We want to add a small flying toy to our range, for ages 14 and up. It's a mini quadcopter with a lit ring round it. In flight the ring tumbles round the craft, fast enough to look like a ball of light, so at least 5 turns a second. It takes off from a table and lands on one. Plan on 100,000 a year.

With the ring in any position, it should stay within 185 mm in every direction. Flying mass should be under 80 g, and a charge has to give six minutes. People fly it indoors and on dry, still evenings down to 5 °C, and they'll grab it by the ring, so a 10 N push on the ring at the points where it's held must do no harm. One press on the craft itself has to stop everything. The battery comes off by hand with no loose wires to handle, and charges on the 3.7 V single-cell USB lead that we already sell, which ends in a two-pin BT2.0 socket. It also has to work with our existing 2.4 GHz hand transmitter.

We mould small gears and housings, so use that where it makes sense. Our moulds open in one straight line; we don't run tools with slides. The final line has screwdrivers, small presses, glue and a plastic welder, but nobody there solders.

**Design reasoning**

**A ball with a quadcopter inside**

A ring that tumbles about a level axis sweeps a ball, and everything else must fit inside it. That also rules out legs: a foot long enough to hold the ball off the table would cross the ring's path. So the craft stands on short feet, and the ring turns only in the air and must be level before landing. Its axis lies across the body, 23 mm above the table. The ring then reaches 82.5 − 23 = 59.5 mm below the feet, and the firmware runs it only above 0.5 m.

I choose a ring 165 mm outside and 153 mm inside. The rotors stand at x = ±29.5 and y = ±32 mm, with 54 mm propellers 42 mm above the table. Neighbouring discs clear each other by 59 − 54 = 5 mm. The outermost tip lies 70.5 mm out and 19 mm above the axis, so 73 mm from the centre, 3.5 mm inside the ring. Propellers of 60 mm with the same gap would reach 78 mm and strike it. A 175 mm ring would make room, but its air drag torque grows with the fourth power of size, by about 27 %.

I estimate 70 g flying mass, so each rotor carries 17.5 g in hover. A 7 × 20 mm coreless motor with the propeller pressed straight on should lift 28 g at 28,000 rpm, still to be tested. That gives 4 × 28 / 70 = 1.6 times the weight, and 1.5 if the craft comes out at 75 g. Full throttle takes 1.3 mN·m of the motor's 1.5 peak. Hover at 22,000 rpm takes 1.3 × (22/28)² = 0.8 mN·m, against 1.0 rated.

**Turning the ring**

I set 360 rpm, 6 turns a second. Air drag on the rim comes to roughly 0.6 mN·m, and the parking catch asks about 5 mN·m each time a pin passes it. I rate the drive at 5 mN·m, with 10 peak. With some 9 g at 80 mm radius the inertia is ½·m·r² = 2.9 × 10⁻⁵ kg·m², so 5 mN·m brings the ring to speed in about 0.2 s. The reaction on the craft is 5 / 64 = 0.08 N between front and rear rotors.

A small motor straight on the shaft can't give that torque, so a 6 × 14 mm one drives through gears. Three stages of module 0.4, 10:30, 10:30 and 10:40, make 36:1; the motor then runs at 13,000 rpm and gives 5 / 36 = 0.14 mN·m before losses. Two stages of 6:1 would need 60-tooth wheels of 12 mm radius, but the floor lies 8.65 mm below the axis. The 40-tooth gear reaches 8.26 mm. Acetal and PA6 alternate through the train, so that each mesh is of unlike plastics and runs dry.

For parking, the motor reverses and one of two pins on the output gear meets a sprung PA6 pawl. The pawl holds 10 to 20 mN·m against about 4 from the drive, then lifts. A rigid stop would take every knock on the rim at a 6 mm lever; this one clicks over at 0.12 to 0.24 N on the rim. The pins stop the ring level or upright, and an endless potentiometer on the shaft reports the angle, so the firmware can choose the level stop for landing.

**Getting current into it**

A cell in the ring would need its own switch and charging, and would put weight at the worst radius. I feed the ring through its shaft instead. One metal shaft can carry only one pole, so there are two half shafts. Each is a 4 mm square brass tube with 0.2 mm walls, pressed on an insulating acetal core; the cores meet in the output gear. The square also passes the torque. A turned brass collar on each tube is both bearing journal and slip ring, with a phosphor bronze brush on top. The load is 0.25 A.

Each half shaft runs in two bearings, one in the body's side fairing and one between floor and gear cover, so pushes at the ring's clamps bypass the gear. With 10 N at the inner edge of a clamp's plate, 61.2 mm out, the inner bearing takes 10 × 38.3 / 14.25 = 27 N. The core's 3.9 mm section then sees 27 × 8.25 / 5.8 = 38 MPa, against a yield of about 65 MPa for acetal. That leaves out the notch where the core meets its outer flange, at the tube's end, in a sharp corner. At the rim, 82.5 mm out, it would be 42 N and about 60 MPa if the far strut gave no help, which is close to acetal's limit. The tube then sees about 170 MPa where it leaves the collar, well within the 440 MPa or so at which hard-drawn C260 yields. A flange on each core stops inward movement, and a shoulder on each collar stops outward movement after 0.3 mm.

The ring is a 6 × 7 mm tube of milky PP with 0.75 mm walls, about 6.5 g; solid, it would weigh 16.5 g. It splits at mid-height round a 24-lamp strip and closes with six clips and four screws. Leaf contacts under the tubes feed the strip, so the ring comes off by four clamp screws with no wire to cut.

**Shells, battery and wiring**

Lower body, canopy and gear cover are moulded ABS, mostly 0.95 to 1.05 mm thick. The shells part through the shaft's journals and the nose lamps, so each mould forms half of these holes and opens straight. The snap windows in the pods lean 3° so that cavity and core can shut on each other. PP collars snap over the motors, and PP propellers bend in a knock.

In hover the rotors take about 14 W, which is 3.8 A at 3.7 V, and light, ring drive and board take some 0.4 A more. Six minutes need 4.2 A × 0.1 h = 420 mAh. I use a 450 mAh pouch cell, 42 × 20.5 × 8 mm. The gears fill the body, so it hangs below the floor, in a PP door with a welded lid. The BT2.0 plug is fixed in this pack and enters its socket as two latches snap in. Four pointed tabs guide it. An impact grade of PP suits the latches in the cold.

The flight board lies above the gears, with radio, gyro, barometer and motor switches. Motor leads leave the cans at the bottom, rise in a duct beside each pod and run through the hollow arms. All leads are soldered beforehand. Those of motors, brushes, nose lamps and angle sensor end in plugs, and each duty has a plug that fits no other duty's socket. The canopy carries a round tongue over the power switch, whose latch shuts down the 3.3 V regulator without the processor, so that every motor's transistor turns off.

**Building and opening it**

Motors and collars go into the lower body first, then ring motor, gears, cross shaft and pawl, all from above. The gear cover with its brushes traps them under four screws. Board, plugs and canopy follow, then the ring, the propellers and the pack. To open the canopy, the pack must come off first, because it covers some of the screws, and so must the propellers, because they overlap it.

**Against the brief**

- Within 185 mm: met, 165 mm in every ring position.
- Under 80 g: to be weighed with the rotor guards; the estimate of 70 g is without them and leaves them 10 g.
- Six minutes: to be tested, above all at 5 °C; the sum leaves only 30 mAh, and the guards' weight can take more than that. At 80 g the rotors need 14 × (80/70)^1.5 = 17 W, so six minutes take about 500 mAh. Lighter parts or a larger cell must close that gap, within the 80 g.
- 5 turns a second: 6 by design; to be tested with the propellers' wash on the ring.
- Table take-off and landing: the feet and parking catch allow it; parking on the way down is to be tested.
- 10 N on the ring: to be tested, also cold. The shaft's strength isn't shown even at the clamps' inner edges, because of the notch at the core's outer flange; at the rim the acetal core has little in hand. That corner needs a radius, or the core a thicker section, and the stress must be worked out with the notch.
- One press stops all: the latch is meant to do it without the processor; to be tested, also for how safely a finger passes the turning ring.
- Grabbing the ring and reaching the button unhurt: missed. Either can cut a finger on the bare blades, whose tips pass 3.5 mm inside the ring. Before release each rotor needs a fixed guard that keeps fingers off the blades, and there's no room for one yet. A plain hoop, 1 mm off the tips and 1 mm thick, would reach 72.5 mm out and 21 mm above the axis, so 75.5 mm from the centre. That is 1 mm inside a ring that bends when it's grabbed, and the hoop would still be open to fingers above and below. A larger ring or smaller propellers must make the room. The guard's bars then have to be worked out together with mass, lift, flight time and the ring's drive. The model doesn't have these guards.
- Battery and charging lead: the pack has the BT2.0 plug and no loose leads; the pull by hand and the fit of the lead are to be tested.
- Hand transmitter: to be tested; the radio must use its protocol, which we still have to ask you for.
- Straight-opening moulds, no soldering on the final line: met.
- 100,000 a year: moulded, stamped and turned parts suit it; line time is to be tested.

Weak spots remain. The ring keeps walls off the propellers only while it's level. The blades pass about 2 mm above the deck, which costs some lift. Full throttle with everything on draws 9.4 A through a plug rated 9 A, 15 A peak, so the firmware must allow it for only 3 seconds at a time, a limit that isn't in the model yet. It must then keep the rotors' mean speed at or below 85 % for at least 3 seconds, which takes at most 0.85² × 8.8 + 0.6 = 7 A. Brush wear is untested.

design.py (build123d, millimetres) builds the pieces and their assembly, and ends with product, the parts list, where each made piece names the folder of its shop programs. Its other words: bodies: what moves as one, the first standing still; joins: how the copies of a body hold; joints: a tree, each at 0 in the pose drawn; stops: copies that meet at the end of a range; couples: gears, screws, belts and cables; followers: pushed along until they touch; springs: their two ends; cables: drawn only; order: each copy with the way it comes from, and how far; show: about six seconds of the product at work; yearly: how many are made in a year; spec: the ratings, loads, sizes and flows of such a product; drives: what moves each axis; balances: it walks, flies, swims or balances. Part 1 of 3:

FILE: design.py
"""Mini quadcopter with a light ring that tumbles round it on a driven cross shaft. The nose points to -Y."""

import math
from functools import cache

from build123d import *


# ---- Axes
AXIS_Z = 23  # the ring shaft, along X; all gear axes lie at this height
ROTOR_X, ROTOR_Y = 29.5, 32
RING_POSE = 3
# Each rotor: side, row, the way its arm leaves the pod, the angle of its blade, its sense seen from above
ROTORS = [(1, -1, 165, 17, -1), (-1, -1, 15, 78, 1), (-1, 1, -30, 125, -1), (1, 1, 210, 24, 1)]

# ---- Shells
WALL, PLATE, DRAFT, RIB_DRAFT = 0.95, 1.05, 1, 0.6  # PLATE: the floor and the gear cover, which carry the bearings
CORNER_R, SHUT_DRAFT = 0.5, 3  # the round of inside corners between walls; the lean of openings in which the mould's halves shut on each other
SEAM_Z, DIP_Y, NOSE_SEAM_Z, NOSE_SEAM_Y = 25.5, 9.5, 27.5, -34.5  # the seam dips to the shaft at the fairings and rises at the nose
ARM_DIP = (18.3, 23.5)  # the dip runs on into the roots of the rear arms, to this x and y
BELLY_Z, BILGE = 13.3, 1
FLOOR_Z = BELLY_Z + PLATE
# Plans are the half at +X, from nose to tail
HULL = [(4, -40), (10.3, -39.1), (16.3, -34.4), (17.5, -23), (17.3, -11), (15, -4.5), (15, 12), (17.3, 16.5), (14.5, 29.5), (8, 36.5)]
CHIN_Z, CHIN_SLOPE = 22.2, 42  # the slopes under the nose and its corners
DECK = [(9.4, -42), (10.8, -8), (10.6, 12), (8.4, 27), (4, 28)]
DECK_Z, DECK_SLOPE, EDGE_R = 38.8, 28, 0.8  # the deck's plan lies at this height, and its sides spread downward
SPINE = [(-48, 30.5), (-44, 31.4), (-39, 33.8), (-34, 35.8), (-27, 37.3), (-18, 38.3), (-8, 39), (4, 39.4), (18, 39.5), (30, 39.2), (42, 38.6)]  # y, z
CROWN = 0.5  # fall of the deck at its edges
CHEEK = [(20, -46), (20, -15), (12, -3.5)]
CHEEK_FALL = [(10, 0.9), (13, 1.3), (16, 2.4), (21, 6.6)]  # x, depth under the spine
WAIST_Z, LEDGE_Z, LEDGE_Y = 33.2, 35, 11
FAIRING_X, FAIRING_R, FAIRING_SLOPE, END_WALL = 23.5, 4.9, 21, 1.2
ARMS = [[(12, -28.5), (20, -33), (28.8, -33.8), (28.2, -28.6), (24, -21.5), (12, -15.5)],
        [(12, 20), (21, 21.5), (26.5, 24.5), (29, 28.5), (26.5, 33), (18, 33), (11, 28.5)]]
ARM_BOTTOM, ARM_TOP, ARM_BEVEL = 16.8, 30.3, 1.4
# Tail trim, from its tip to the middle: inner x, y, height, outer x, y, height
TRIM = [(13.2, 12, 37, 14.8, 12.6, 36.4), (12.9, 16.5, 37.2, 17.2, 16.8, 36.2), (11.6, 28, 36.8, 14.5, 29.6, 37.2), (6.8, 33.2, 36.4, 8.1, 36.5, 38.3)]

# ---- Pods, collars and rotors
POD_R = 5.1
POD = [(0, 0), (1.3, 0), (1.8, 7.2), (3.9, 8.6), (4.85, 11.5), (POD_R, SEAM_Z)]  # radius, z
DUCT_R, DUCT_W = 6.6, 4.4  # the bulge under each arm that takes the motor's leads
MOTOR_D, MOTOR_L, MOTOR_Z = 7, 20, 16  # 720 coreless motor
SHAFT_D, SHAFT_OUT = 1, 6
PRESS, GRIP, CATCH_PLAY = 0.04, 0.09, 0.15  # interference in a hub, and between ribs or jaws that give; room behind a barb
POD_RIBS, POD_VENTS, POD_VENT_W, POD_VENT_Z = (55, 135, -135, -55), (90, 180, -90), 2, 10.6
COLLAR_R, COLLAR_STEP, COLLAR_TOP, COLLAR_NECK_R, COLLAR_HOLE = 5.25, 33.6, 36.9, 4.3, 5.2
SLOTS, SLOT_W, SLOT_Z = 12, 1.1, 30.8
LOOP_W, LOOP_WINDOW, LOOP_T, LOOP_UP, LOOP_DOWN, LOOP_GAP = 5.4, 2.4, 1, 2.7, 2, 0.1  # snap loops of pods and ring
LOOP_FREE = 3  # a pod's loop is free of the wall this far below the seam, and opens over its barb at under 2 % of strain
POD_LOOP_W = 5.6  # at the seam; its sides lean in below that
BARB, BARB_TOP = 0.35, 1.35
PROP_D, PROP_Z, HUB_D, HUB_BOTTOM, HUB_TOP, PROP_PITCH = 54, 42, 4, 37.4, 45, 28
BLADE = [(1.2, 2.8), (3, 3.8), (5, 4.9), (8, 6.4), (11, 7.5), (14, 8), (17, 8), (20, 7.4), (22.5, 6.4), (24.4, 5.2), (25.7, 4), (26.5, 2.9), (PROP_D / 2, 1.5)]  # radius, chord
BLADE_T, BLADE_EDGE, BLADE_STEEPEST = 0.9, 0.2, 32
BLADE_SHOULDER, BLADE_NOSE, BLADE_TAIL = 0.7, 0.8, 1.4  # between its rounded nose and tapered tail the section keeps the least wall that fills
DIMPLE_D, DIMPLE_DEEP = 1.2, 0.15  # sinks the scar of a hot tip's gate

# ---- Button and nose lamps
BUTTON_D, BUTTON_SLOT, BUTTON_NECK = 6, 0.6, 2.6
STEM_Y, STEM_GAP, BUTTON_HINGE, HINGE_T = -1.5, 0.3, (1.8, 4.2), 0.55  # the stem over the switch, and the thinned root of the button
PANEL_LINES = [[(13.4, -5), (11.2, -7.6)], [(18.5, -32), (11, -34), (4, -34.8)]]  # grooves across the canopy
GROOVE_W, GROOVE_DEEP = 0.4, 0.2
LAMP_D, LAMP_SUNK = 3, 3  # T-1 lamp; its flange lies this far behind the face of the nose
BEZEL_W, BEZEL_H, BEZEL_DEEP = 5, 5.4, 0.22  # the square recess round each lamp

# ---- Ring, drawn level about its shaft
RING_D, RING_W, RING_H, RING_ROUND, RING_WALL = 165, 6, 7, 2.5, 0.75
RING_OUT, RING_IN = RING_D / 2, RING_D / 2 - RING_W
RIM_SCREW_R, RIM_SCREWS, CLIPS, RIM_SEAT = 80.8, (60, 120, 240, 300), 6, 2
LATTICE_T, LATTICE_H, WEB_R = 0.9, 2.4, 73
CHORD = [(62.2, 10.8), (62.6, 20.5), (69.7, 32.3)]
ZIGZAG = [(62.3, 11.8), (72, 14.3), (62.5, 17.2), (70.6, 20), (63.6, 22.2), (69, 25), (66.2, 26.5)]
CLAMP_PLATE = [(61.2, -11.5), (65, -11.5), (73, -8.6), (77, -8.6), (77, 8.6), (73, 8.6), (65, 11.5), (61.2, 11.5)]
CLAMP_X, CLAMP_HALF, CLAMP_H = 61.8, 7.6, 3.8
SOCKET_X, NECK_X, SOCKET_HALF, NECK_HALF = 52, 58, 3.3, 2.9
WINDOW_X, WINDOW_L, WINDOW_H = 55.4, 3, 1  # in the seam on each side of a socket
CLAMP_SCREW_X, CLAMP_SCREW_Y = 63.8, 4.7
CLAMP_VENTS, VENT_PITCH, VENT_X, VENT_Y = 4, 2.2, 71.3, 4.7
STRIP_R, STRIP_T, STRIP_H, STRIP_LAMPS, STRIP_RIBS = 77.4, 0.3, 3, 24, 12
# A leaf under each strut feeds the strip with 0.4 N of contact force, so the ring comes off by its four clamp screws
CONTACT_T, CONTACT_W, CONTACT_FOOT, CONTACT_X, CONTACT_HOLE, CONTACT_TAG = 0.15, 1.6, (5, 3), 72.6, 1.5, 2.7
CONTACT_Z, CONTACT_KNEE, CONTACT_R, CONTACT_RISE, CONTACT_HEEL, CONTACT_TIP, CONTACT_FREE = -2.5, 69.7, 0.4, 4, 20, 0.9, 5
CONTACT_PEG_X, CONTACT_POST_X = CONTACT_X - 1.1, CONTACT_X + 1.6

# ---- Cross shaft
STRUT, STRUT_WALL, STRUT_ROUND, STRUT_FROM, STRUT_TO = 4, 0.2, 0.5, 18, 67.5
SLIP_D, SLIP_FROM, SLIP_TO = 6.2, STRUT_FROM, 23.8  # collar and strut both stop on the core's shoulder
SLIP_BORE, SLIP_ROUND, SLIP_MOUTH, SLIP_CHAMFER, JOURNAL_PLAY = STRUT - PRESS, 0.35, 5, 0.2, 0.15
# A shoulder on each collar stands just inside the fairing's end wall, and keeps its half of the shaft in when the ring is squeezed or pulled
SHOULDER_D, SHOULDER_W, SHOULDER_PLAY = 7.6, 0.5, 0.3
SHOULDER_X, SHOULDER_CONE = FAIRING_X - END_WALL - SHOULDER_PLAY, (SHOULDER_D - SLIP_D) / 2  # its back slopes at 45 degrees, clear of the brush's tip
CORE_D, CORE_FLAT, CORE_FROM, CORE_FLAT_TO, CORE_TO, CORE_PLAY = 4, 1.5, 0.4, 7.2, 25, 0.1  # D shaft of a hollow-shaft potentiometer, 4 x 3.5
# Each half of the shaft runs in two closed bearings, its collar in the fairing and its core between floor and gear cover, so gear and
# potentiometer carry torque only: 10 N on a clamp puts 27 N on the inner bearing and 38 MPa into the core
BEARING_X, BEARING_HALF, BEARING_PLAY, END_FLOAT, FLANGE_D, FLANGE_T = (8, 9.3), 4.6, 0.2, 0.2, 5.6, 1.1
CONTACT_LEAF = (-STRUT / 2 - CONTACT_Z - CONTACT_T - (2 * CONTACT_R + CONTACT_T) * (1 - math.cos(math.radians(CONTACT_RISE)))) / math.sin(math.radians(CONTACT_RISE))

# ---- Ring drive
MODULE, SHIFT, BACKLASH = 0.4, 0.3, 0.08
PINION_TEETH, WHEEL_TEETH, OUTPUT_TEETH = 10, 30, 40
STAGE, LAST_STAGE = WHEEL_TEETH / PINION_TEETH, OUTPUT_TEETH / PINION_TEETH
SECOND_Y = -MODULE * (PINION_TEETH + OUTPUT_TEETH) / 2
FIRST_Y = SECOND_Y - MODULE * (PINION_TEETH + WHEEL_TEETH) / 2
DRIVE_Y = FIRST_Y - MODULE * (PINION_TEETH + WHEEL_TEETH) / 2
PIN_D, PIN_L, PIN_PLAY, HUB_L, GEAR_HUB_D = 1, 10, 0.1, 8, 2.8
GEARS_X, PAWL_X, PAWL_Y = -2.35, 0.4, 13  # middles of the pins
HUB_PLAY, PIN_SEAT, LEAD_IN = 0.15, 0.95, 0.45
FIRST_GEAR, SECOND_GEAR = (-3.6, -2, 0.95), (-1.3, 0.3, 3.7)  # along the pin: wheel from, wheel to, pinion to
GATE_POCKET, FIRST_GATE, SECOND_GATE = 0.5, (3.4, FIRST_GEAR[0], 2.4), (1.04, HUB_L / 2, DIMPLE_D)  # pockets that sink the gates' scars, in a web and in a hub: depth; radius, face and width
OUTPUT_W, OUTPUT_HUB_D, OUTPUT_HUB_L, OUTPUT_RIM_R, STOP_R, STOP_D, STOP_TO = 2.5, 5.7, 9.4, 6.2, 6, 2.4, 4
# The pawl is a stop that gives. Forward, a pin rides up its long ramp at about 5 mN m. Backward, the pin meets its leaning face, which holds
# 10 to 20 mN m against the 4 of parking; more, from 0.25 N on the rim, lifts the pawl and the ring clicks on, with under 5 N on the pin.
PAWL_TIP, PAWL_FACE_LEAN, PAWL_FACE_H, PAWL_RAMP, PAWL_BACK = (-10.1, -5.1), 10, 1.7, [(-4.4, -1.6), (-8, -4.5)], [(-7.4, -6.3), (-3.4, -3.4)]  # y, z from its pivot
TAIL, PAWL_T, PAWL_DEEP, PAWL_FACE, SPRING_ARM, PAWL_SWING = 7.1, 1.2, 3.2, (1.4, 3.8), 5.5, 10
SPRING_D, SPRING_WIRE, SPRING_FREE, SPRING_COILS, PEG_D = 3, 0.3, 9.6, 6, 2.1  # 1.7 N as fitted
DRIVE_D, DRIVE_L, DRIVE_X, DRIVE_SHAFT, PINION_W, SADDLES = 6, 14, -2.6, 4, 2.6, (-0.5, 7.4)  # 614 coreless motor
POT_X, POT_T, POT_W, POT_H, POT_PITCH, POT_PLAY, POT_TAGS = -5.95, 2.1, 11, 12, 2.5, 0.3, 1.2
COVER_Z, COVER_HALF, COVER_BACK, BEAM_Z = 30.3, 9.5, 21, 26.5
COVER_WINDOWS = [(-2.2, 5, -6, 6), (-2.6, 3.2, 8.5, 15.5), (-5.2, 0.6, -18, -8), (1.4, 5.6, -28.6, -23)]  # x0, x1, y0, y1; the first clears the output gear
COVER_SCREWS = [(side * 9.2, side * y) for side in (1, -1) for y in (5.6, -17.5)]  # one at each end of the beam over an inner bearing
BRUSH_T, BRUSH_W, BRUSH_FOOT, BRUSH_X, BRUSH_Z, BRUSH_KNEE, BRUSH_TAG, TAG_W = 0.1, 2, 3.4, 11.2, 28.3, 14, 3.9, 1.6
BRUSH_R, BRUSH_DOWN, BRUSH_UP, BRUSH_TIP, BRUSH_FREE = 0.4, 22, 45, 1.2, 7
BRUSH_LEAF = (BRUSH_Z - BRUSH_T - AXIS_Z - SLIP_D / 2 - (2 * BRUSH_R + BRUSH_T) * (1 - math.cos(math.radians(BRUSH_DOWN)))) / math.sin(math.radians(BRUSH_DOWN))

# ---- Board, cell and screws
BOARD_Z, BOARD_T, BOARD_HALF, BOARD_FRONT, BOARD_BACK, BOARD_ROUND = 33, 0.8, 11, -27, 24, 1
BOARD_TOP = BOARD_Z + BOARD_T
BOARD_SCREWS, BOARD_RESTS = [(-7.2, -12.6), (7.4, 12.4)], [(6.5, -21), (-6.5, -19), (0, -26), (6.5, -8), (-5, -2), (-6.5, 4), (-5, 19.8), (6.5, 19.8)]
LEAD_HOLE, SUPPLY_HOLE, SUPPLY_PAD, AERIAL_PAD = 0.6, 1.1, (1.5, 22.3), (-9.9, 12)
# JST ACH, 1.2 pitch, 2.5 A: each plug is pressed in from above, and its leads leave level. Its housings are plain blocks
HEADER_PITCH, HEADER_FRONT, HEADER_BACK, HEADER_H, HEADER_WALL, HEADER_FLOOR = 1.2, -2.3, 2, 1.4, 0.6, 0.25
# Hirose DF52, 0.8 pitch: each plug slides in level from the board's edge. Its housings are plain blocks
FINE_PITCH, FINE_FRONT, FINE_MOUTH, FINE_BACK, FINE_H = 0.8, -2.8, -1.5, 1.25, 1.75
# x, y and turn of each socket. Each duty has a plug that fits no other: ACH with 2 ways for rotors 1 to 4, with 3 for the potentiometer
# and with 4 for the pair of nose lamps; DF52 with 2 ways for the ring motor, and with 3, the middle one empty, for the ring's light
HEADERS = [(8.2, -18.2, 90), (-8.2, -18.2, -90), (-5.6, 21.2, 180), (5.6, 21.2, 180)]
SENSOR_HEADER, LAMP_HEADER, DRIVE_HEADER, LIGHT_HEADER = (-8.2, 5.5, -90), (-3.8, -24.2, 0), (7.7, -23.6, 90), (7.7, 7, 90)
BAROMETER, FOAM_W, FOAM_H = (7.7, -7.4), 4.4, 2.4
SWITCH_H, SWITCH_TRAVEL, TERMINAL, LAMP_PITCH, LAMP_LEADS = 2.5, 0.2, 0.8, 2.54, 2.5
# Door, lid, cell and plug are one closed pack, which plugs itself in as it latches and is pulled off by its sides for charging
CELL_W, CELL_L, CELL_T, CELL_Y, CELL_SIDE_PLAY, CELL_END_PLAY = 20.5, 42, 8, 3.5, 0.15, 0.5  # 802040 pouch with its protection board and tape
DOOR, DOOR_Z, DOOR_WALL, DOOR_ROUND, LID_T = [(12.3, -19), (12.3, 27.5), (7, 34.3)], 3.4, 0.8, 2.2, 0.75
LID_Z, CELL_RIBS, PACK_VENTS, PACK_VENT_PITCH, PACK_VENT = BELLY_Z - LID_T, (-13, 1, 18), 7, 5.4, (16, 3)
LATCH_Y, LATCH_W, LATCH_ROOT, LATCH_T, LATCH_HOOK, LATCH_SLIT = 11.5, 8, 9, 1.2, 0.75, 1.5  # the latches give inward between the gear cover's posts; each lets go at about 8 N, and under 2 % of strain
DOOR_TABS, TAB_W, TAB_H, TAB_POINT, TAB_PLAY = (-4, 21), 3.6, 6, 1.1, 0.15  # pointed tabs find their slots before plug and latches enter, and take side knocks
THICK_WALL = (DOOR_TABS[0] - TAB_W / 2, DOOR_TABS[1] + TAB_W / 2)  # between these the pack's sides are as thick as its latches
SOCKET_Y, SOCKET_W, SOCKET_T, SOCKET_H, SOCKET_LIP, PLUG_PITCH = 30, 5.9, 4.5, 5, 0.4, 2
PLUG_W, PLUG_T, PLUG_RIM, SOCKET_PLAY = 4.8, 3.4, 2.5, 0.15
SCREW_D, PILOT_D, CLEAR_D, HEAD_D, HEAD_H, BOSS_D = 1.4, 1.1, 1.6, 2.7, 1.15, 3.2
BODY_SCREWS, BODY_SEAT, SPIGOT = [(0, -34.5), (13.2, -13), (-13.2, -13), (8, 29), (-8, 29)], SEAM_Z - 1.6, 0.6
TRIM_PEGS, TRIM_PEG_D, TRIM_PEG_L = [(14, 21), (0, 34.4), (-14, 21)], 1.4, 2.2


def both(half):
    """A whole plan from its half at +X."""
    return half + [(-x, y) for x, y in reversed(half)]


def grown(points, by):
    """An anticlockwise outline with every side moved outward."""
    moved = []
    for before, here, after in zip(points[-1:] + points[:-1], points, points[1:] + points[:1]):
        a, b = (Vector(here) - Vector(before)).normalized(), (Vector(after) - Vector(here)).normalized()
        out = Vector(a.Y + b.Y, -a.X - b.X) * (by / (1 + a.dot(b)))
        moved.append((here[0] + out.X, here[1] + out.Y))
    return moved


def plan(points, z, by=0, r=0):
    """A level sketch of an outline, grown and with round corners."""
    with BuildSketch(Plane.XY.offset(z)) as sketch:
        Polygon(*grown(points, by), align=None)
        if r:
            fillet(sketch.vertices(), r)
    return sketch.sketch


def oblong(x0, x1, y0, y1):
    (x0, x1), (y0, y1) = sorted((x0, x1)), sorted((y0, y1))
    return [(x0, y0), (x1, y0), (x1, y1), (x0, y1)]


def lean(height, angle=DRAFT):
    return height * math.tan(math.radians(angle))


def upright(points, plane=Plane.XZ):
    """A sketch of a section, to revolve or extrude."""
    with BuildSketch(plane) as sketch:
        Polygon(*points, align=None)
    return sketch.sketch


def prism(points, root, tip, angle=DRAFT, by=0, r=0):
    """A drafted prism that has this outline at its root and narrows toward its tip."""
    with BuildPart() as part:
        extrude(plan(points, root, by, r), tip - root, dir=(0, 0, 1))
        sides = [face for face in part.faces() if abs(face.normal_at().Z) < 0.5]
        draft(sides, Plane((0, 0, root), z_dir=(0, 0, tip - root)), angle)
    return part.part


def under_seam():
    """All that lies below the seam between the shells."""
    far, ramp = 90, DIP_Y + 2
    with BuildPart() as part:
        extrude(upright([(-far, -far), (far, -far), (far, SEAM_Z), (ramp, SEAM_Z), (DIP_Y, AXIS_Z), (-DIP_Y, AXIS_Z), (-ramp, SEAM_Z), (-far, SEAM_Z)], Plane.YZ), far, both=True)
        loft([plan(oblong(-ARM_DIP[0], ARM_DIP[0], 0, ARM_DIP[1]), z, by) for z, by in ((AXIS_Z, 0), (SEAM_Z, 1.2))], mode=Mode.SUBTRACT)
        with BuildPart():
            extrude(upright([(-far, SEAM_Z), (NOSE_SEAM_Y + 2.5, SEAM_Z), (NOSE_SEAM_Y, NOSE_SEAM_Z), (-far, NOSE_SEAM_Z)], Plane.YZ), 20, both=True)
            add(prism(oblong(-18.2, 18.2, -far, 0), SEAM_Z, NOSE_SEAM_Z, 10), mode=Mode.INTERSECT)
    return part.part


def deck_top(inset):
    """The crowned surface of the deck, as the solid beneath it."""
    sections = []
    for y, z in SPINE:
        top, half = z - inset * 1.05, 20
        edge = top - CROWN * (half / 11) ** 2
        with BuildSketch(Plane.XZ.offset(-y)) as section:
            with BuildLine():
                ThreePointArc((half, edge), (0, top), (-half, edge))
                Polyline((-half, edge), (-half, 18), (half, 18), (half, edge))
            make_face()
        sections.append(section.sketch)
    with BuildPart() as part:
        loft(sections)
    return part.part


def cheek_top(inset):
    """The surface of the cheeks, which falls away beside the deck."""
    with BuildPart() as part:
        loft([upright(both([(CHEEK_FALL[-1][0], 18)] + [(x, z - fall - inset * 1.1) for x, fall in reversed(CHEEK_FALL)]), Plane.XZ.offset(-y)) for y, z in SPINE])
    return part.part


def fairings(inset, low, high):
    """The two cones that carry the shaft's journals, between two heights."""
    tip, root = FAIRING_X - inset * END_WALL / WALL, 13
    radius = lambda x: FAIRING_R + lean(FAIRING_X - x, FAIRING_SLOPE) - inset * 1.07
    with BuildPart() as part:
        revolve(upright([(root, AXIS_Z), (tip + 0.1, AXIS_Z), (tip, AXIS_Z + radius(tip)), (root + 0.2, AXIS_Z + radius(root + 0.2))]), Axis((0, 0, AXIS_Z), (1, 0, 0)))
        if inset == WALL:
            fillet(part.edges().filter_by(GeomType.CIRCLE).sort_by(Axis.X)[-1], CORNER_R)
        with Locations((0, 0, low)):
            Box(60, 60, high - low, align=UP, mode=Mode.INTERSECT)
        mirror(about=Plane.YZ)
    return part.part


def level(edges, z):
    """Those edges that lie level at this height."""
    return edges.filter_by(lambda edge: all(abs((edge @ at).Z - z) < 0.01 for at in (0, 0.5, 1)))


@cache
def upper_skin(inset=0):
    """The canopy as a solid; with an inset, the room inside it."""
    low, outside, room = AXIS_Z - 1, inset == 0, inset == WALL
    flanks = prism(both(HULL), low, 42, DRAFT, lean(SEAM_Z - low) - inset, 2.5)
    with BuildPart() as deck:
        spread = lean(DECK_Z - 29, DECK_SLOPE) - inset * 1.13
        add(prism(both(DECK), 29, 40.5, DECK_SLOPE, spread, 3 + spread))
        add(deck_top(inset), mode=Mode.INTERSECT)
        if room:
            add(flanks, mode=Mode.INTERSECT)
        if outside or room:
            fillet(deck.faces().sort_by(Axis.Z)[-1].edges(), EDGE_R if outside else CORNER_R)
    with BuildPart() as cheeks:
        add(prism(both(CHEEK), 28, 40, 8, lean(DECK_Z - 28, 8) - inset))
        add(cheek_top(inset), mode=Mode.INTERSECT)
    with BuildPart() as arms:
        for arm in ARMS:
            add(prism(arm, low, ARM_TOP - inset, DRAFT, lean(SEAM_Z - low) - inset, 2.4 - inset))
        chamfer(arms.edges().group_by(Axis.Z)[-1], ARM_BEVEL - inset * 0.6)
        if outside:
            fillet(level(arms.edges(), ARM_TOP) + level(arms.edges(), ARM_TOP - ARM_BEVEL), CORNER_R)
        mirror(about=Plane.YZ)
    with BuildPart() as skin:
        extrude(upright([(-44, low), (40, low), (40, LEDGE_Z - inset), (LEDGE_Y + inset, LEDGE_Z - inset), (LEDGE_Y - 3 + inset, 28.5), (-44, 28.5)], Plane.YZ), 19, both=True)
        if not room:
            add(deck.part)
        if outside:
            fillet(level(skin.edges(Select.NEW), LEDGE_Z), CORNER_R)
        shoulder = [(19, low), (19, WAIST_Z - 3.2 - inset * 1.3), (11, WAIST_Z + 3.2 - inset * 1.3)]
        extrude(upright(both(shoulder), Plane.XZ.offset(20)), -20 - LEDGE_Y - 4)
        add(cheeks.part)
        add(flanks, mode=Mode.INTERSECT)
        if room:
            fillet(level(skin.edges(Select.NEW), LEDGE_Z - inset), CORNER_R)
            add(deck.part)
        for branch in (arms.part, fairings(inset, low, DECK_Z)):
            add(branch)
            if outside:
                fillet(skin.edges(Select.NEW).filter_by_position(Axis.Z, AXIS_Z, ARM_TOP + 2), CORNER_R)
    return skin.part


def pod_places(z=0):
    """The four pods, each with its X toward the arm."""
    return [Location((side * ROTOR_X, row * ROTOR_Y, z), (0, 0, way)) for side, row, way, *_ in ROTORS]


@cache
def lower_skin(inset=0):
    """The lower body as a solid; with an inset, the room inside it."""
    high, outside, room = SEAM_Z + 1, inset == 0, inset == WALL
    with BuildPart() as pod:
        inside = [(0, 2 + inset), (1.4 - inset, 2 + inset), (1.8 - inset * 1.1, 7.2 + inset * 0.7), (3.9 - inset * 0.75, 8.6 + inset * 0.7), (4.85 - inset, 11.5 + inset * 0.2)]
        with BuildSketch(Plane.XZ) as section:
            Polygon(*(inside if inset else POD[:-1]), (POD_R + lean(1) - inset, high), (0, high), align=None)
            if outside:
                fillet(section.vertices().sort_by_distance(POD[2])[0], CORNER_R)
        revolve(axis=Axis.Z)
    with BuildPart() as duct:
        add(prism(oblong(0, DUCT_R, -DUCT_W / 2, DUCT_W / 2), ARM_BOTTOM + 2, 8, DRAFT, -inset))
        extrude(upright([(2, 8.6 + inset * 1.3), (8, 13.2 + inset * 1.3), (8, high), (2, high)]), 5, both=True, mode=Mode.INTERSECT)
        if room:
            fillet(duct.edges(), CORNER_R)
    with BuildPart() as arms:
        for arm in ARMS:
            add(prism(arm, high, ARM_BOTTOM + inset, DRAFT, lean(1) - inset, 2.4 - inset))
        if room:
            fillet(arms.edges().group_by(Axis.Z)[0], CORNER_R)
        mirror(about=Plane.YZ)
    with BuildPart() as skin:
        add(prism(both(HULL), NOSE_SEAM_Z + 1, BELLY_Z + inset * PLATE / WALL, DRAFT, lean(NOSE_SEAM_Z + 1 - SEAM_Z) - inset, 2.5))
        if not room:
            chamfer(skin.edges().group_by(Axis.Z)[0], BILGE - inset * 0.4)
        for edge, out in [((0, HULL[0][1]), Vector(0, -1))] + [((place.origin.X, place.origin.Y), place.z_dir) for place in lamp_planes()]:
            split(bisect_by=Plane((*edge, CHIN_Z), z_dir=Vector(0, 0, 1) - out * lean(1, CHIN_SLOPE)).offset(inset))
        if room:
            fillet(skin.faces().filter_by(lambda face: face.normal_at().Z < -0.5).edges(), CORNER_R)
        for branch in (arms.part, fairings(inset, 0, NOSE_SEAM_Z + 1), [place * pod.part for place in pod_places()], [place * duct.part for place in pod_places()]):
            add(branch)
            if outside:
                fillet(skin.edges(Select.NEW).filter_by_position(Axis.Z, 0, SEAM_Z), CORNER_R)
    return skin.part


def rib(x0, x1, y0, y1, root, tip):
    """A drafted rib, of the given size at its tip."""
    return prism(oblong(x0, x1, y0, y1), root, tip, RIB_DRAFT, lean(abs(tip - root), RIB_DRAFT))


def post(d, root, tip, mouth=0):
    """A drafted round post or core pin, of diameter d at its tip; mouth: a lead-in at its root."""
    wide, way = d / 2 + lean(abs(tip - root), RIB_DRAFT), math.copysign(1, tip - root)
    start = [(wide + mouth, root), (wide, root + way * mouth)] if mouth else [(wide, root)]
    with BuildPart() as part:
        revolve(upright([(0, root), *start, (d / 2, tip), (0, tip)]), Axis.Z)
    return part.part


def pilot(mouth, end):
    """The hole for a tapping screw, with its lead-in."""
    way = math.copysign(1, end - mouth)
    with BuildPart() as part:
        revolve(upright([(0, mouth), (PILOT_D / 2 + 0.25, mouth), (PILOT_D / 2, mouth + way * 0.3), (PILOT_D / 2 - lean(abs(end - mouth), RIB_DRAFT), end), (0, end)]), Axis.Z)
    return part.part


def funnel(x0, x1, y0, y1, mouth, depth):
    """The lead-in at the mouth of a pocket of this size; depth counts along Z."""
    with BuildPart() as part:
        loft([plan(oblong(x0, x1, y0, y1), mouth, abs(depth)), plan(oblong(x0, x1, y0, y1), mouth + depth)])
    return part.part


def dimple(r, face, d=DIMPLE_D, deep=DIMPLE_DEEP):
    """The recess for a gate, in a face that looks away from z = 0."""
    with BuildPart() as part:
        with Locations(Plane((r, 0, face), z_dir=(0, 0, face))):
            Cone(d / 2 - DIMPLE_DEEP, d / 2, deep, align=DOWN)
    return part.part


def rod(d, x0, x1, y=0, z=AXIS_Z):
    """A cylinder along X."""
    with BuildPart() as part:
        with Locations(((x0 + x1) / 2, y, z)):
            Cylinder(d / 2, abs(x1 - x0), rotation=(0, 90, 0))
    return part.part


def arc_piece(section, width):
    """The part of a ring of this section that lies at +X within a width."""
    with BuildPart() as part:
        revolve(upright(section), Axis.Z)
        Box(200, width, 200, align=(Align.MIN, Align.CENTER, Align.CENTER), mode=Mode.INTERSECT)
    return part.part


def loop_window(face, way):
    """The window of a snap loop on a round wall; way: 1 outside the wall, -1 inside."""
    return arc_piece(oblong(face + way * LOOP_GAP, face + way * (LOOP_GAP + LOOP_T), 0, BARB_TOP + CATCH_PLAY), LOOP_WINDOW)


def snap_loop(face, way):
    """A loop that rises from the seam (z = 0) on two legs."""
    near, far, buried = (face + way * r for r in (LOOP_GAP, LOOP_GAP + LOOP_T, -0.6))
    with BuildPart() as part:
        add(arc_piece([(buried, -LOOP_DOWN), (far - way * 0.5, -LOOP_DOWN), (far, -LOOP_DOWN + 1), (far, LOOP_UP), (near + way * 0.3, LOOP_UP), (near, LOOP_UP - 0.5), (near, 0), (buried, 0)], LOOP_W))
        with Locations((0, 0, BARB_TOP + CATCH_PLAY)):
            Box(200, LOOP_WINDOW, 10, align=(Align.MIN, Align.CENTER, Align.MAX), mode=Mode.SUBTRACT)
    return part.part


def snap_barb(face, way):
    """The barb that a loop rides over."""
    tip = face + way * (LOOP_GAP + BARB)
    return arc_piece([(face - way * 0.4, 0), (face, 0), (tip, BARB_TOP - 0.25), (tip, BARB_TOP), (face - way * 0.4, BARB_TOP)], LOOP_WINDOW - 0.4)


def pod_window():
    """The opening between the legs of a pod's loop, up to its crossbar."""
    return prism(oblong(COLLAR_R - 2, COLLAR_R + 3, -LOOP_WINDOW / 2, LOOP_WINDOW / 2), -LOOP_FREE - LOOP_DOWN, BARB_TOP + CATCH_PLAY, SHUT_DRAFT, lean(LOOP_FREE + LOOP_DOWN, SHUT_DRAFT))


def pod_loop():
    """A flat loop on two long legs, which rises past the seam (z = 0) beside a collar."""
    near, far, foot = COLLAR_R + LOOP_GAP, COLLAR_R + LOOP_GAP + LOOP_T, -LOOP_FREE - LOOP_DOWN
    up, down = lean(LOOP_UP, RIB_DRAFT), lean(LOOP_FREE, RIB_DRAFT)
    with BuildPart() as part:
        extrude(upright([(4.1, foot), (POD_R, foot), (far - down, -LOOP_FREE - 0.3), (far, 0), (far - up, LOOP_UP), (near + 0.3, LOOP_UP), (near + up, LOOP_UP - 0.5), (near - down, -LOOP_FREE), (4.1, -LOOP_FREE)]), LOOP_W, both=True)
        extrude(upright(both([(POD_LOOP_W / 2 - lean(-foot, SHUT_DRAFT), foot), (POD_LOOP_W / 2, 0), (POD_LOOP_W / 2 - up, LOOP_UP)]), Plane.YZ), 10, mode=Mode.INTERSECT)
        add(pod_window(), mode=Mode.SUBTRACT)
    return part.part


def loop_reliefs():
    """The notches in a pod's wall behind the legs of its loop."""
    with BuildPart() as part:
        for side in (1, -1):
            add(prism(oblong(0, POD_R + 2, side * LOOP_WINDOW / 2, side * POD_LOOP_W / 2), 0, -LOOP_FREE, SHUT_DRAFT))
        add(prism(oblong(COLLAR_R - 2.3, COLLAR_R + LOOP_GAP, -POD_R, POD_R), 0, -LOOP_FREE, RIB_DRAFT), mode=Mode.INTERSECT)
    return part.part


def pod_vent():
    """A vent in the shoulder of a pod."""
    return prism(oblong(2.45, 6, -POD_VENT_W / 2, POD_VENT_W / 2), 7, POD_VENT_Z, SHUT_DRAFT, 0.04)


def collar_gap():
    """The room round a collar, at which an arm of the canopy ends."""
    radius = lambda z: COLLAR_R + 0.12 + lean(z - SEAM_Z, SHUT_DRAFT)
    with BuildPart() as part:
        revolve(upright([(0, SEAM_Z - 1), *[(radius(z), z) for z in (SEAM_Z - 1, ARM_TOP + 1)], (0, ARM_TOP + 1)]), Axis.Z)
    return part.part


def vent_places():
    return [pod * Rot(0, 0, turn) for pod in pod_places() for turn in POD_VENTS]


def loop_places():
    return [pod * Rot(0, 0, turn) for pod in pod_places(SEAM_Z) for turn in (90, -90)]


def band(line, width):
    """A strip of this width along a broken line."""
    with BuildSketch() as sketch:
        for a, b in zip(line, line[1:]):
            SlotCenterPoint(tuple((Vector(a) + Vector(b)) / 2)[:2], b, width)
    return sketch.sketch


def lamp_planes():
    """The middles of the nose's corner facets, with Z pointing out."""
    (x0, y0), (x1, y1) = HULL[1:3]
    return [Plane((side * (x0 + x1) / 2, (y0 + y1) / 2, NOSE_SEAM_Z), x_dir=(x1 - x0, side * (y1 - y0), 0), z_dir=(side * (y1 - y0), x0 - x1, 0)) for side in (1, -1)]


def seam_holes(reach=5):
    """The journals and the lamps' seats and recesses, of which each shell has half."""
    with BuildPart() as part:
        for side in (1, -1):
            add(rod(SLIP_D + JOURNAL_PLAY, side * 21, side * (FAIRING_X + reach)))
        with Locations([place.offset(-LAMP_SUNK - 0.5).location for place in lamp_planes()]):
            Cylinder(LAMP_D / 2 + 0.03, LAMP_SUNK + reach, align=UP)
        wide, high = BEZEL_W / 2, BEZEL_H / 2
        for place in lamp_planes():
            extrude(upright(both([(wide - 0.3, -high), (wide, 0), (wide - 0.3, high)]), place.offset(-BEZEL_DEEP)), reach)
    return part.part


def pin_ends():
    """For each end of the three pins: the face that its hub runs against, its y, and the way outward."""
    return [(x + way * (HUB_L / 2 + HUB_PLAY), y, way) for x, y in PINS for way in (1, -1)]


UP = (Align.CENTER, Align.CENTER, Align.MIN)
DOWN = (Align.CENTER, Align.CENTER, Align.MAX)
PINS = [(GEARS_X, FIRST_Y), (GEARS_X, SECOND_Y), (PAWL_X, PAWL_Y)]
SPRING_X, SPRING_Y, SPRING_Z = PAWL_X + sum(PAWL_FACE) / 2, PAWL_Y + SPRING_ARM, AXIS_Z + PAWL_T / 2


# ---- Shells


def counterbore(grow=0):
    """The well of a body screw, from the belly up to the head's seat."""
    return post(HEAD_D + 0.3 + 2 * grow, BELLY_Z - 1, BODY_SEAT + grow)


def post_core(grow=0):
    """The hollow of a gear cover's post."""
    return post(1.3 + 2 * grow, BELLY_Z - 1, COVER_Z - 5 + grow / 2)


def inner_bore():
    """The bore of both inner bearings."""
    return rod(CORE_D - CORE_PLAY + BEARING_PLAY, -BEARING_X[1] - 0.2, BEARING_X[1] + 0.2)


def tab_plans():
    """The sections of the pack's four guide tabs, each as x0, x1, y0, y1."""
    return [(*sorted((side * (DOOR[0][0] - LATCH_T), side * DOOR[0][0])), y - TAB_W / 2, y + TAB_W / 2) for side in (1, -1) for y in DOOR_TABS]


def make_lower_body():
    pin_top, motor_end, pot_top = AXIS_Z + PIN_D / 2 + 0.05, DRIVE_X + DRIVE_L, AXIS_Z - POT_W / 2 + 2.2
    with BuildPart() as seat:  # four ribs that grip a rotor motor, with ledges under it
        grip, top = (MOTOR_D - GRIP) / 2, SEAM_Z - LOOP_FREE - 0.2
        revolve(upright([(2.7, 8.6), (3.6, 9), (4.4, 11.5), (4.6, top), (grip + 0.4, top), (grip + lean(top - MOTOR_Z - 3.5, RIB_DRAFT), top - 0.5), (grip, MOTOR_Z + 3), (grip, MOTOR_Z), (2.8, MOTOR_Z)]), Axis.Z)
        with BuildPart(mode=Mode.INTERSECT):
            with Locations([Rot(0, 0, turn) for turn in POD_RIBS]):
                add(rib(2, 5, -WALL / 2, WALL / 2, 8, SEAM_Z))
    with BuildPart() as fittings:
        for x, y, way in pin_ends():  # pillars of the gear and pawl pins
            add(rib(x, x + way * 1.9, y - 1.45, y + 1.45, BELLY_Z, pin_top))
        for x, y in PINS:  # lead-ins for the hub and for the ends of its pin
            for reach, half in ((HUB_L / 2 + HUB_PLAY, 2), (HUB_L / 2 + HUB_PLAY + PIN_SEAT, (PIN_D - PRESS) / 2)):
                add(funnel(x - reach, x + reach, y - half, y + half, pin_top, -LEAD_IN), mode=Mode.SUBTRACT)
        for x in (DRIVE_X - 0.05 - WALL, motor_end + 0.05):  # the ring motor's end stops and its cradle
            add(rib(x, x + WALL, DRIVE_Y - 1.5, DRIVE_Y + 1.5, BELLY_Z, AXIS_Z - 1.6))
        add(funnel(DRIVE_X - 0.05, motor_end + 0.05, DRIVE_Y - 2, DRIVE_Y + 2, AXIS_Z - 1.6, -LEAD_IN), mode=Mode.SUBTRACT)
        for x in SADDLES:
            add(rib(x - WALL / 2, x + WALL / 2, DRIVE_Y - 4, DRIVE_Y + 4, BELLY_Z, AXIS_Z))
        add(funnel(SADDLES[0] - 1, SADDLES[1] + 1, DRIVE_Y - 2.9, DRIVE_Y + 2.9, AXIS_Z, -LEAD_IN), mode=Mode.SUBTRACT)
        add(rod(DRIVE_D - GRIP, DRIVE_X + 0.5, motor_end - 0.5, DRIVE_Y), mode=Mode.SUBTRACT)
        add(rib(PAWL_X + PAWL_FACE[0], PAWL_X + PAWL_FACE[1], SPRING_Y - WALL / 2, SPRING_Y + WALL / 2, BELLY_Z, AXIS_Z - PAWL_DEEP / 2))  # the pawl's rest
        pot_front, pot_back = -POT_W / 2 - POT_PLAY, POT_H - POT_W / 2 + POT_PLAY
        for y, way in ((pot_front, -1), (pot_back, 1)):  # the potentiometer floats on its core; these lugs only keep its case from turning
            add(rib(-BEARING_X[1], POT_X + POT_T / 2, y, y + way * WALL, BELLY_Z, pot_top))
        add(funnel(-BEARING_X[1] - 1, POT_X + POT_T, pot_front, pot_back, pot_top, -LEAD_IN), mode=Mode.SUBTRACT)
        for side in (1, -1):  # lower halves of the inner bearings, each tied to its fairing
            add(rib(side * BEARING_X[0], side * BEARING_X[1], -BEARING_HALF, BEARING_HALF, BELLY_Z, AXIS_Z))
            add(rib(side * BEARING_X[0], side * FAIRING_X, -WALL / 2, WALL / 2, BELLY_Z, FLOOR_Z + 2.5))
        add(inner_bore(), mode=Mode.SUBTRACT)
        add(funnel(-BEARING_X[1] - 1, BEARING_X[1] + 1, -CORE_D / 2, CORE_D / 2, AXIS_Z, -LEAD_IN), mode=Mode.SUBTRACT)
        with Locations(BODY_SCREWS):
            add(post(HEAD_D + 1.9, BELLY_Z, SEAM_Z))
        for x, y in BODY_SCREWS[1:3]:
            add(rib(x, math.copysign(18, x), y - WALL / 2, y + WALL / 2, BELLY_Z, SEAM_Z - 1))
        wide, deep = SOCKET_W / 2 + SOCKET_PLAY, SOCKET_T / 2 + SOCKET_PLAY
        add(rib(-wide - WALL, wide + WALL, SOCKET_Y - deep - WALL, SOCKET_Y + deep + WALL, BELLY_Z, FLOOR_Z + 2.9))
        add(funnel(-wide, wide, SOCKET_Y - deep, SOCKET_Y + deep, FLOOR_Z + 2.9, -LEAD_IN), mode=Mode.SUBTRACT)
        for place in lamp_planes():
            with Locations(Plane((place.origin.X, place.origin.Y, 0), x_dir=place.x_dir).location):
                add(rib(-2.6, 2.6, LAMP_SUNK - 0.1 - WALL, LAMP_SUNK - 0.1, BELLY_Z, NOSE_SEAM_Z))
        add(lower_skin(WALL / 2), mode=Mode.INTERSECT)
    with BuildPart() as body:
        add(lower_skin())
        add(lower_skin(WALL), mode=Mode.SUBTRACT)
        add(under_seam(), mode=Mode.INTERSECT)
        add(fittings.part)
        with Locations(pod_places()):
            add(seat.part)
        with Locations(vent_places()):
            add(pod_vent(), mode=Mode.SUBTRACT)
        with Locations(loop_places()):
            add(loop_reliefs(), mode=Mode.SUBTRACT)
            add(pod_loop())
        add(seam_holes(), mode=Mode.SUBTRACT)
        with Locations(BODY_SCREWS):
            add(counterbore(), mode=Mode.SUBTRACT)
            add(post(CLEAR_D, BODY_SEAT - 1, SEAM_Z), mode=Mode.SUBTRACT)
            add(post(BOSS_D + 0.15, SEAM_Z, SEAM_Z - SPIGOT, 0.2), mode=Mode.SUBTRACT)
        with Locations(COVER_SCREWS):
            add(post(BOSS_D - 0.2, FLOOR_Z - 0.3, COVER_Z))
            add(post_core(), mode=Mode.SUBTRACT)
            add(pilot(COVER_Z, COVER_Z - 5.5), mode=Mode.SUBTRACT)
        for x, y, way in pin_ends():
            with BuildSketch(Plane.YZ.offset(x - way * 0.3)):
                with Locations((y, AXIS_Z + 1)):
                    SlotCenterToCenter(2, PIN_D - PRESS, rotation=90)
            extrude(amount=way * (PIN_SEAT + 0.3), mode=Mode.SUBTRACT)
        with Locations((0, SOCKET_Y, FLOOR_Z)):
            Box(2 * wide, 2 * deep, SOCKET_H, align=UP, mode=Mode.SUBTRACT)
        # Slots in the floor for the pack's plug, latches and tabs, with their lead-ins
        slots = [(SOCKET_LIP - SOCKET_W / 2, SOCKET_W / 2 - SOCKET_LIP, SOCKET_Y - SOCKET_T / 2 + SOCKET_LIP, SOCKET_Y + SOCKET_T / 2 - SOCKET_LIP)]
        slots += [(side * (DOOR[0][0] - LATCH_T - LATCH_HOOK - 0.25), side * (DOOR[0][0] + 0.05), LATCH_Y - LATCH_W / 2 - 0.3, LATCH_Y + LATCH_W / 2 + 0.3) for side in (1, -1)]
        slots += [(x0 - TAB_PLAY, x1 + TAB_PLAY, y0 - TAB_PLAY, y1 + TAB_PLAY) for x0, x1, y0, y1 in tab_plans()]
        for slot in slots:
            extrude(plan(oblong(*slot), BELLY_Z), PLATE + 0.1, mode=Mode.SUBTRACT)
            add(funnel(*slot, BELLY_Z, 0.35), mode=Mode.SUBTRACT)
    return body.part


def make_canopy():
    with BuildPart() as fittings:
        with Locations(BODY_SCREWS):
            add(post(BOSS_D, 40, SEAM_Z + 0.5))
        with Locations(TRIM_PEGS):
            add(post(TRIM_PEG_D + 1.7, LEDGE_Z, LEDGE_Z - TRIM_PEG_L))
        with Locations((0, STEM_Y)):
            add(post(1.6, 40, BOARD_TOP + SWITCH_H + STEM_GAP))
        add(upper_skin(WALL / 2), mode=Mode.INTERSECT)
    with BuildPart() as spigot:  # the end of a boss, which locates in the lower body
        with Locations((0, 0, SEAM_Z + 0.5)):
            Cylinder(BOSS_D / 2, SPIGOT + 0.5, align=DOWN)
        chamfer(spigot.edges().sort_by(Axis.Z)[0], 0.2)
    with BuildPart() as grooves:
        for line in PANEL_LINES:
            extrude(band(both(line), GROOVE_W), 45)
        with Locations((0, 0, -GROOVE_DEEP)):
            add(upper_skin(), mode=Mode.SUBTRACT)
        with Locations((0, 0, 32)):
            Box(60, 100, 20, align=UP, mode=Mode.INTERSECT)
    with BuildPart() as relief:
        add(prism(oblong(-BUTTON_D / 2 - 0.3, BUTTON_D / 2 + 0.3, *BUTTON_HINGE), DECK_Z - 1, DECK_Z + 1, 10))
        add(deck_top(HINGE_T), mode=Mode.INTERSECT)
    with BuildPart() as canopy:
        add(upper_skin())
        add(grooves.part, mode=Mode.SUBTRACT)
        add(upper_skin(WALL), mode=Mode.SUBTRACT)
        add(relief.part, mode=Mode.SUBTRACT)
        add(under_seam(), mode=Mode.SUBTRACT)
        add(fittings.part)
        with Locations((0, SOCKET_Y + SOCKET_T / 2)):  # takes the plug's push on the battery socket
            add(post(2.2, LEDGE_Z - WALL / 2, FLOOR_Z + SOCKET_H + 0.05))
        with Locations(BODY_SCREWS):
            add(spigot.part)
            add(pilot(SEAM_Z - SPIGOT, SEAM_Z + 5), mode=Mode.SUBTRACT)
        with Locations(pod_places()):
            add(collar_gap(), mode=Mode.SUBTRACT)
        add(seam_holes(), mode=Mode.SUBTRACT)
        with Locations([(x, y, LEDGE_Z) for x, y in TRIM_PEGS]):
            Cylinder((TRIM_PEG_D + 0.1) / 2, TRIM_PEG_L, align=DOWN, mode=Mode.SUBTRACT)
        with BuildSketch(Plane.XY.offset(DECK_Z - 1)):  # the slot that frees the power button
            Circle(BUTTON_D / 2 + BUTTON_SLOT)
            Circle(BUTTON_D / 2, mode=Mode.SUBTRACT)
            Rectangle(BUTTON_NECK, BUTTON_D, align=(Align.CENTER, Align.MIN), mode=Mode.SUBTRACT)
        extrude(amount=3, mode=Mode.SUBTRACT)
    return canopy.part


def make_tail_trim():
    stations = TRIM + [(-xi, yi, zi, -xo, yo, zo) for xi, yi, zi, xo, yo, zo in reversed(TRIM)]
    with BuildPart() as trim:
        sections = []
        for xi, yi, zi, xo, yo, zo in stations:
            inner, outer = Vector(xi, yi, LEDGE_Z), Vector(xo, yo, LEDGE_Z)
            inward = (outer - inner).normalized() * 0.15
            sections.append(Face(Wire.make_polygon([inner, outer, Vector(xo, yo, zo) - inward, Vector(xi, yi, zi) + inward])))
        loft(sections, ruled=True)
        with Locations([(x, y, LEDGE_Z) for x, y in TRIM_PEGS]):
            Cylinder(TRIM_PEG_D / 2, TRIM_PEG_L, align=DOWN)
        chamfer(trim.edges().group_by(Axis.Z)[0], 0.25)
    return trim.part


def collar_room():
    """The inside of a motor collar, from its seam up, as a section."""
    step, lip, bore = COLLAR_STEP - SEAM_Z - 0.8, MOTOR_Z + MOTOR_L - SEAM_Z, MOTOR_D / 2 + 0.07
    return [(0, 0), (COLLAR_NECK_R + 0.17, 0), (COLLAR_NECK_R + 0.09, step), (bore + 0.3, step), (bore + 0.03, step + 0.5), (bore, lip), (0, lip)]


def collar_slots():
    with BuildPart() as slots:
        with PolarLocations(COLLAR_R, SLOTS, 180 / SLOTS):
            add(prism(oblong(-1.3, 1, -SLOT_W / 2, SLOT_W / 2), COLLAR_STEP - SEAM_Z, SLOT_Z - SEAM_Z, 2))
        add(post(2 * COLLAR_NECK_R, 0, COLLAR_STEP - SEAM_Z), mode=Mode.SUBTRACT)
    return slots.part


def make_motor_collar():
    step, top = COLLAR_STEP - SEAM_Z, COLLAR_TOP - SEAM_Z
    with BuildPart() as collar:
        with BuildSketch(Plane.XZ) as section:
            Polygon((0, 0), (COLLAR_R - 0.03, 0), (COLLAR_R, BARB_TOP - 0.1), (COLLAR_R - 0.08, step - 0.4), (COLLAR_R - 0.4, step), (COLLAR_NECK_R, step), (COLLAR_NECK_R - 0.05, top), (0, top), align=None)
            fillet(section.vertices().group_by(Axis.Y)[-1].sort_by(Axis.X)[-1], 0.8)
        revolve(axis=Axis.Z)
        with Locations(Rot(0, 0, 90), Rot(0, 0, -90)):
            add(snap_barb(COLLAR_R, 1))
        revolve(upright(collar_room()), Axis.Z, mode=Mode.SUBTRACT)
        Cylinder(COLLAR_HOLE / 2, top, align=UP, mode=Mode.SUBTRACT)
        add(collar_slots(), mode=Mode.SUBTRACT)
    return collar.part


def door_skin(inset=0):
    with BuildPart() as skin:
        add(prism(both(DOOR), BELLY_Z, DOOR_Z + inset, DRAFT, -inset, DOOR_ROUND - inset))
        chamfer(skin.edges().group_by(Axis.Z)[0], 0.9 - inset * 0.6)
    return skin.part


def latch_slits():
    with BuildPart() as slits:
        with Locations((0, LATCH_Y)):
            with GridLocations(2 * DOOR[0][0], LATCH_W + LATCH_SLIT, 2, 2):
                add(prism(oblong(-1.8, 1.8, -LATCH_SLIT / 2, LATCH_SLIT / 2), BELLY_Z, LATCH_ROOT, SHUT_DRAFT))
    return slits.part


def pack_vents(z):
    with BuildSketch(Plane.XY.offset(z)) as vents:
        with Locations((0, CELL_Y)):
            with GridLocations(0, PACK_VENT_PITCH, 1, PACK_VENTS):
                SlotOverall(*PACK_VENT)
    return vents.sketch

def make_battery_door():
    side_x, catch, floor, cell_end = DOOR[0][0], FLOOR_Z + CATCH_PLAY, DOOR_Z + DOOR_WALL / 2, CELL_Y + CELL_L / 2 + CELL_END_PLAY
    inner, hook_top = side_x - LATCH_T, catch + 2.7
    with BuildPart() as ribs:  # they hold cell and plug, thicken the wall at latches and tabs, and carry the lid
        for y in CELL_RIBS:
            add(rib(CELL_W / 2 + CELL_SIDE_PLAY + 0.1, side_x, y - DOOR_WALL / 2, y + DOOR_WALL / 2, floor, LID_Z))
        add(prism(oblong(inner, side_x + 1, *THICK_WALL), floor, BELLY_Z, DRAFT, lean(BELLY_Z - floor)))
        add(rib(8.5, side_x, cell_end + 0.1, cell_end + 0.1 + DOOR_WALL, floor, LID_Z))
        add(rib(SOCKET_W / 2 - DOOR_WALL, SOCKET_W / 2, cell_end + 0.1, DOOR[-1][1], floor, LID_Z))
        mirror(about=Plane.YZ)
        with Locations((0, SOCKET_Y, LID_Z - PLUG_RIM)):
            Box(SOCKET_W + 1, SOCKET_T + 2 * SOCKET_PLAY, PLUG_RIM, align=UP, mode=Mode.SUBTRACT)
        add(door_skin(DOOR_WALL / 2), mode=Mode.INTERSECT)
    with BuildPart() as hook:
        section = [(inner, BELLY_Z), (side_x, BELLY_Z), (side_x, catch), (side_x + LATCH_HOOK, catch), (side_x + LATCH_HOOK, catch + 0.3), (side_x - 0.5, hook_top), (inner + lean(hook_top - BELLY_Z), hook_top)]
        extrude(upright(section, Plane.XZ), LATCH_W / 2, both=True)
        extrude(upright(both([(LATCH_W / 2, BELLY_Z), (LATCH_W / 2, hook_top - TAB_POINT), (LATCH_W / 2 - TAB_POINT, hook_top)]), Plane.YZ), 20, mode=Mode.INTERSECT)
    with BuildPart() as tab:
        steps = [(BELLY_Z, 0, 0), (BELLY_Z + TAB_H - TAB_POINT, 0.05, 0), (BELLY_Z + TAB_H, 0.06, 1)]
        loft([plan(oblong(inner, side_x - point * 0.55, point * TAB_POINT - TAB_W / 2, TAB_W / 2 - point * TAB_POINT), z, -taper) for z, taper, point in steps], ruled=True)
    with BuildPart() as door:
        add(door_skin())
        add(door_skin(DOOR_WALL), mode=Mode.SUBTRACT)
        add(ribs.part)
        with BuildPart():
            with Locations((0, LATCH_Y)):
                add(hook.part)
            with Locations([(0, y) for y in DOOR_TABS]):
                add(tab.part)
            mirror(about=Plane.YZ)
        add(latch_slits(), mode=Mode.SUBTRACT)
        extrude(pack_vents(DOOR_Z), DOOR_WALL, mode=Mode.SUBTRACT)
    return door.part


def make_battery_lid():
    first, last = THICK_WALL
    with BuildPart() as lid:
        with BuildSketch(Plane.XY.offset(LID_Z)):
            add(plan(both(DOOR), 0, -DOOR_WALL, DOOR_ROUND - DOOR_WALL))
            with Locations([(side * DOOR[0][0], (first + last) / 2) for side in (1, -1)]):
                Rectangle(2 * LATCH_T, last - first + 0.4, mode=Mode.SUBTRACT)
            with Locations([(side * DOOR[0][0], LATCH_Y) for side in (1, -1)]):  # room for the latches to give
                RectangleRounded(2 * (LATCH_T + LATCH_HOOK + 0.35), LATCH_W + 2 * LATCH_SLIT, 0.5, mode=Mode.SUBTRACT)
            with Locations((0, SOCKET_Y)):
                Rectangle(PLUG_W + 2 * SOCKET_PLAY, PLUG_T + 2 * SOCKET_PLAY, mode=Mode.SUBTRACT)
            add(pack_vents(0), mode=Mode.SUBTRACT)
        extrude(amount=LID_T)
    return lid.part


# ---- Propellers


def blade_plane(x, sense):
    """The plane of a blade's section at x, with its X along the chord; the leading edge is the higher one."""
    pitch = min(math.atan(PROP_PITCH / (2 * math.pi * abs(x))), math.radians(BLADE_STEEPEST))
    return Plane((x, 0, 0), x_dir=(0, math.cos(pitch), math.copysign(1, x) * sense * math.sin(pitch)), z_dir=(1, 0, 0))


def propeller(sense):
    top, bottom, shaft_end = (z - PROP_Z for z in (HUB_TOP, HUB_BOTTOM, MOTOR_Z + MOTOR_L + SHAFT_OUT))
    sections = []
    for x, chord in BLADE:
        front, back, low = sense * chord / 2, -sense * chord / 2, -BLADE_EDGE / 2
        nose, tail = front - sense * min(BLADE_NOSE, chord / 4), back + sense * min(BLADE_TAIL, chord / 3)
        with BuildSketch(blade_plane(x, sense)) as section:
            with BuildLine():
                Spline((front, -low), (nose, low + BLADE_SHOULDER), (front / 5, low + min(BLADE_T, BLADE_SHOULDER + chord / 30)), (tail, low + BLADE_SHOULDER), (back, -low))
                Polyline((back, -low), (back, low), (front, low), (front, -low))
            make_face()
        sections.append(section.sketch)
    with BuildPart() as blade:
        loft(sections)
    with BuildPart() as prop:
        with BuildSketch(Plane.XZ) as hub:
            Polygon((0, bottom), (HUB_D / 2 - 0.1, bottom), (HUB_D / 2, -1.3), (HUB_D / 2, 1.3), (HUB_D / 2 - 0.1, top), (0, top), align=None)
            fillet(hub.vertices().group_by(Axis.Y)[-1].sort_by(Axis.X)[-1], 0.8)
        revolve(axis=Axis.Z)
        with PolarLocations(0, 2):
            add(blade.part)
        bore = (SHAFT_D - PRESS) / 2
        revolve(upright([(0, bottom), (bore + 0.3, bottom), (bore, bottom + 0.3), (bore, shaft_end), (0, shaft_end)]), Axis.Z, mode=Mode.SUBTRACT)
        add(dimple(0, top), mode=Mode.SUBTRACT)
    return prop.part


def make_propeller_cw():
    return propeller(-1)


def make_propeller_ccw():
    return propeller(1)


# ---- Ring


def ring_skin(way, inset=0):
    """Half of the ring's tube, above (1) or below (-1) its seam."""
    with BuildPart() as skin:
        with BuildSketch(Plane.XZ):
            with Locations((RING_OUT - RING_W / 2, 0)):
                RectangleRounded(RING_W - 2 * inset, RING_H - 2 * inset, RING_ROUND - inset)
            split(bisect_by=Plane.XZ, keep=Keep.BOTTOM if way > 0 else Keep.TOP)
        revolve(axis=Axis.Z)
    return skin.part


def rim_places(z=0):
    return [Rot(0, 0, turn) * Pos(RIM_SCREW_R, 0, z) for turn in RIM_SCREWS]


def clip_places():
    return [Rot(0, 0, (k + 0.5) * 360 / CLIPS) for k in range(CLIPS)]


def ring_channel(way):
    """Half of the tube, hollow, with its screw bosses and the ribs that hold the light strip."""
    with BuildPart() as fittings:
        with BuildSketch():
            with Locations([place * Pos(2, 0) for place in rim_places()]):
                SlotCenterToCenter(4, HEAD_D + 1.6 if way > 0 else BOSS_D - 0.4)
        extrude(amount=way * RING_H)
        ledge, slot = way * (STRIP_H / 2 + (0.05 if way > 0 else 0)), STRIP_R + STRIP_T
        finger = [(slot, ledge), (slot, -0.3), (slot + 0.3, 0), (slot + 1.2, 0), (slot + 2, ledge)] if way < 0 else []
        with PolarLocations(0, STRIP_RIBS, 180 / STRIP_RIBS):
            add(Solid.extrude(upright([(RING_IN, ledge), *finger, (RING_OUT, ledge), (RING_OUT, way * RING_H), (RING_IN, way * RING_H)], Plane.XZ.offset(0.4)).face(), (0, 0.8, 0)))
        add(ring_skin(way, RING_WALL / 3), mode=Mode.INTERSECT)
    with BuildPart() as channel:
        add(ring_skin(way))
        add(ring_skin(way, RING_WALL), mode=Mode.SUBTRACT)
        add(fittings.part)
    return channel.part


def clamp_skin(inset=0, end=RING_IN + RING_ROUND):
    """The upper half of the block at the end of a strut; with an inset, the chamber of the strip's contact."""
    with BuildPart() as skin:
        extrude(upright(both([(CLAMP_HALF - inset * 1.15, 0), (CLAMP_HALF - 1.4 - inset * 0.75, 2.5 - inset * 0.75), (3.6 - inset * 0.2, CLAMP_H - inset * (CLAMP_H + CONTACT_Z) / WALL)]), Plane.YZ.offset(CLAMP_X - 1)), 25)
        add(prism(oblong(CLAMP_SCREW_X + 2.2 if inset else CLAMP_X, end - inset, -12, 12), 0, 5, 5), mode=Mode.INTERSECT)
    return skin.part


def strut_seat():
    """The square channel in which a strut is clamped; it is lower than the strut, so that the cap squeezes."""
    with BuildPart() as seat:
        with BuildSketch(Plane.YZ.offset(SOCKET_X - 2)):
            RectangleRounded(STRUT, STRUT - GRIP, STRUT_ROUND - 0.1)
        extrude(amount=STRUT_TO - SOCKET_X + 2)
    return seat.part


def socket_windows():
    with BuildPart() as windows:
        with Locations((WINDOW_X, 0)):
            Box(WINDOW_L, 2 * SOCKET_HALF + 2, WINDOW_H)
    return windows.part


def contact_bed():
    """The groove for a strip contact's leaf under the strut."""
    with BuildPart() as bed:
        add(prism(oblong(CONTACT_KNEE - CONTACT_LEAF - CONTACT_TIP - 0.7, STRUT_TO, -1, 1), 0, CONTACT_Z))
    return bed.part


def lead_notches():
    """The ways for the strip's leads through the ring's inner wall."""
    with BuildPart() as notches:
        with PolarLocations(RING_IN - 0.1, 2):
            Box(2.4, 1.6, 2.4)
    return notches.part
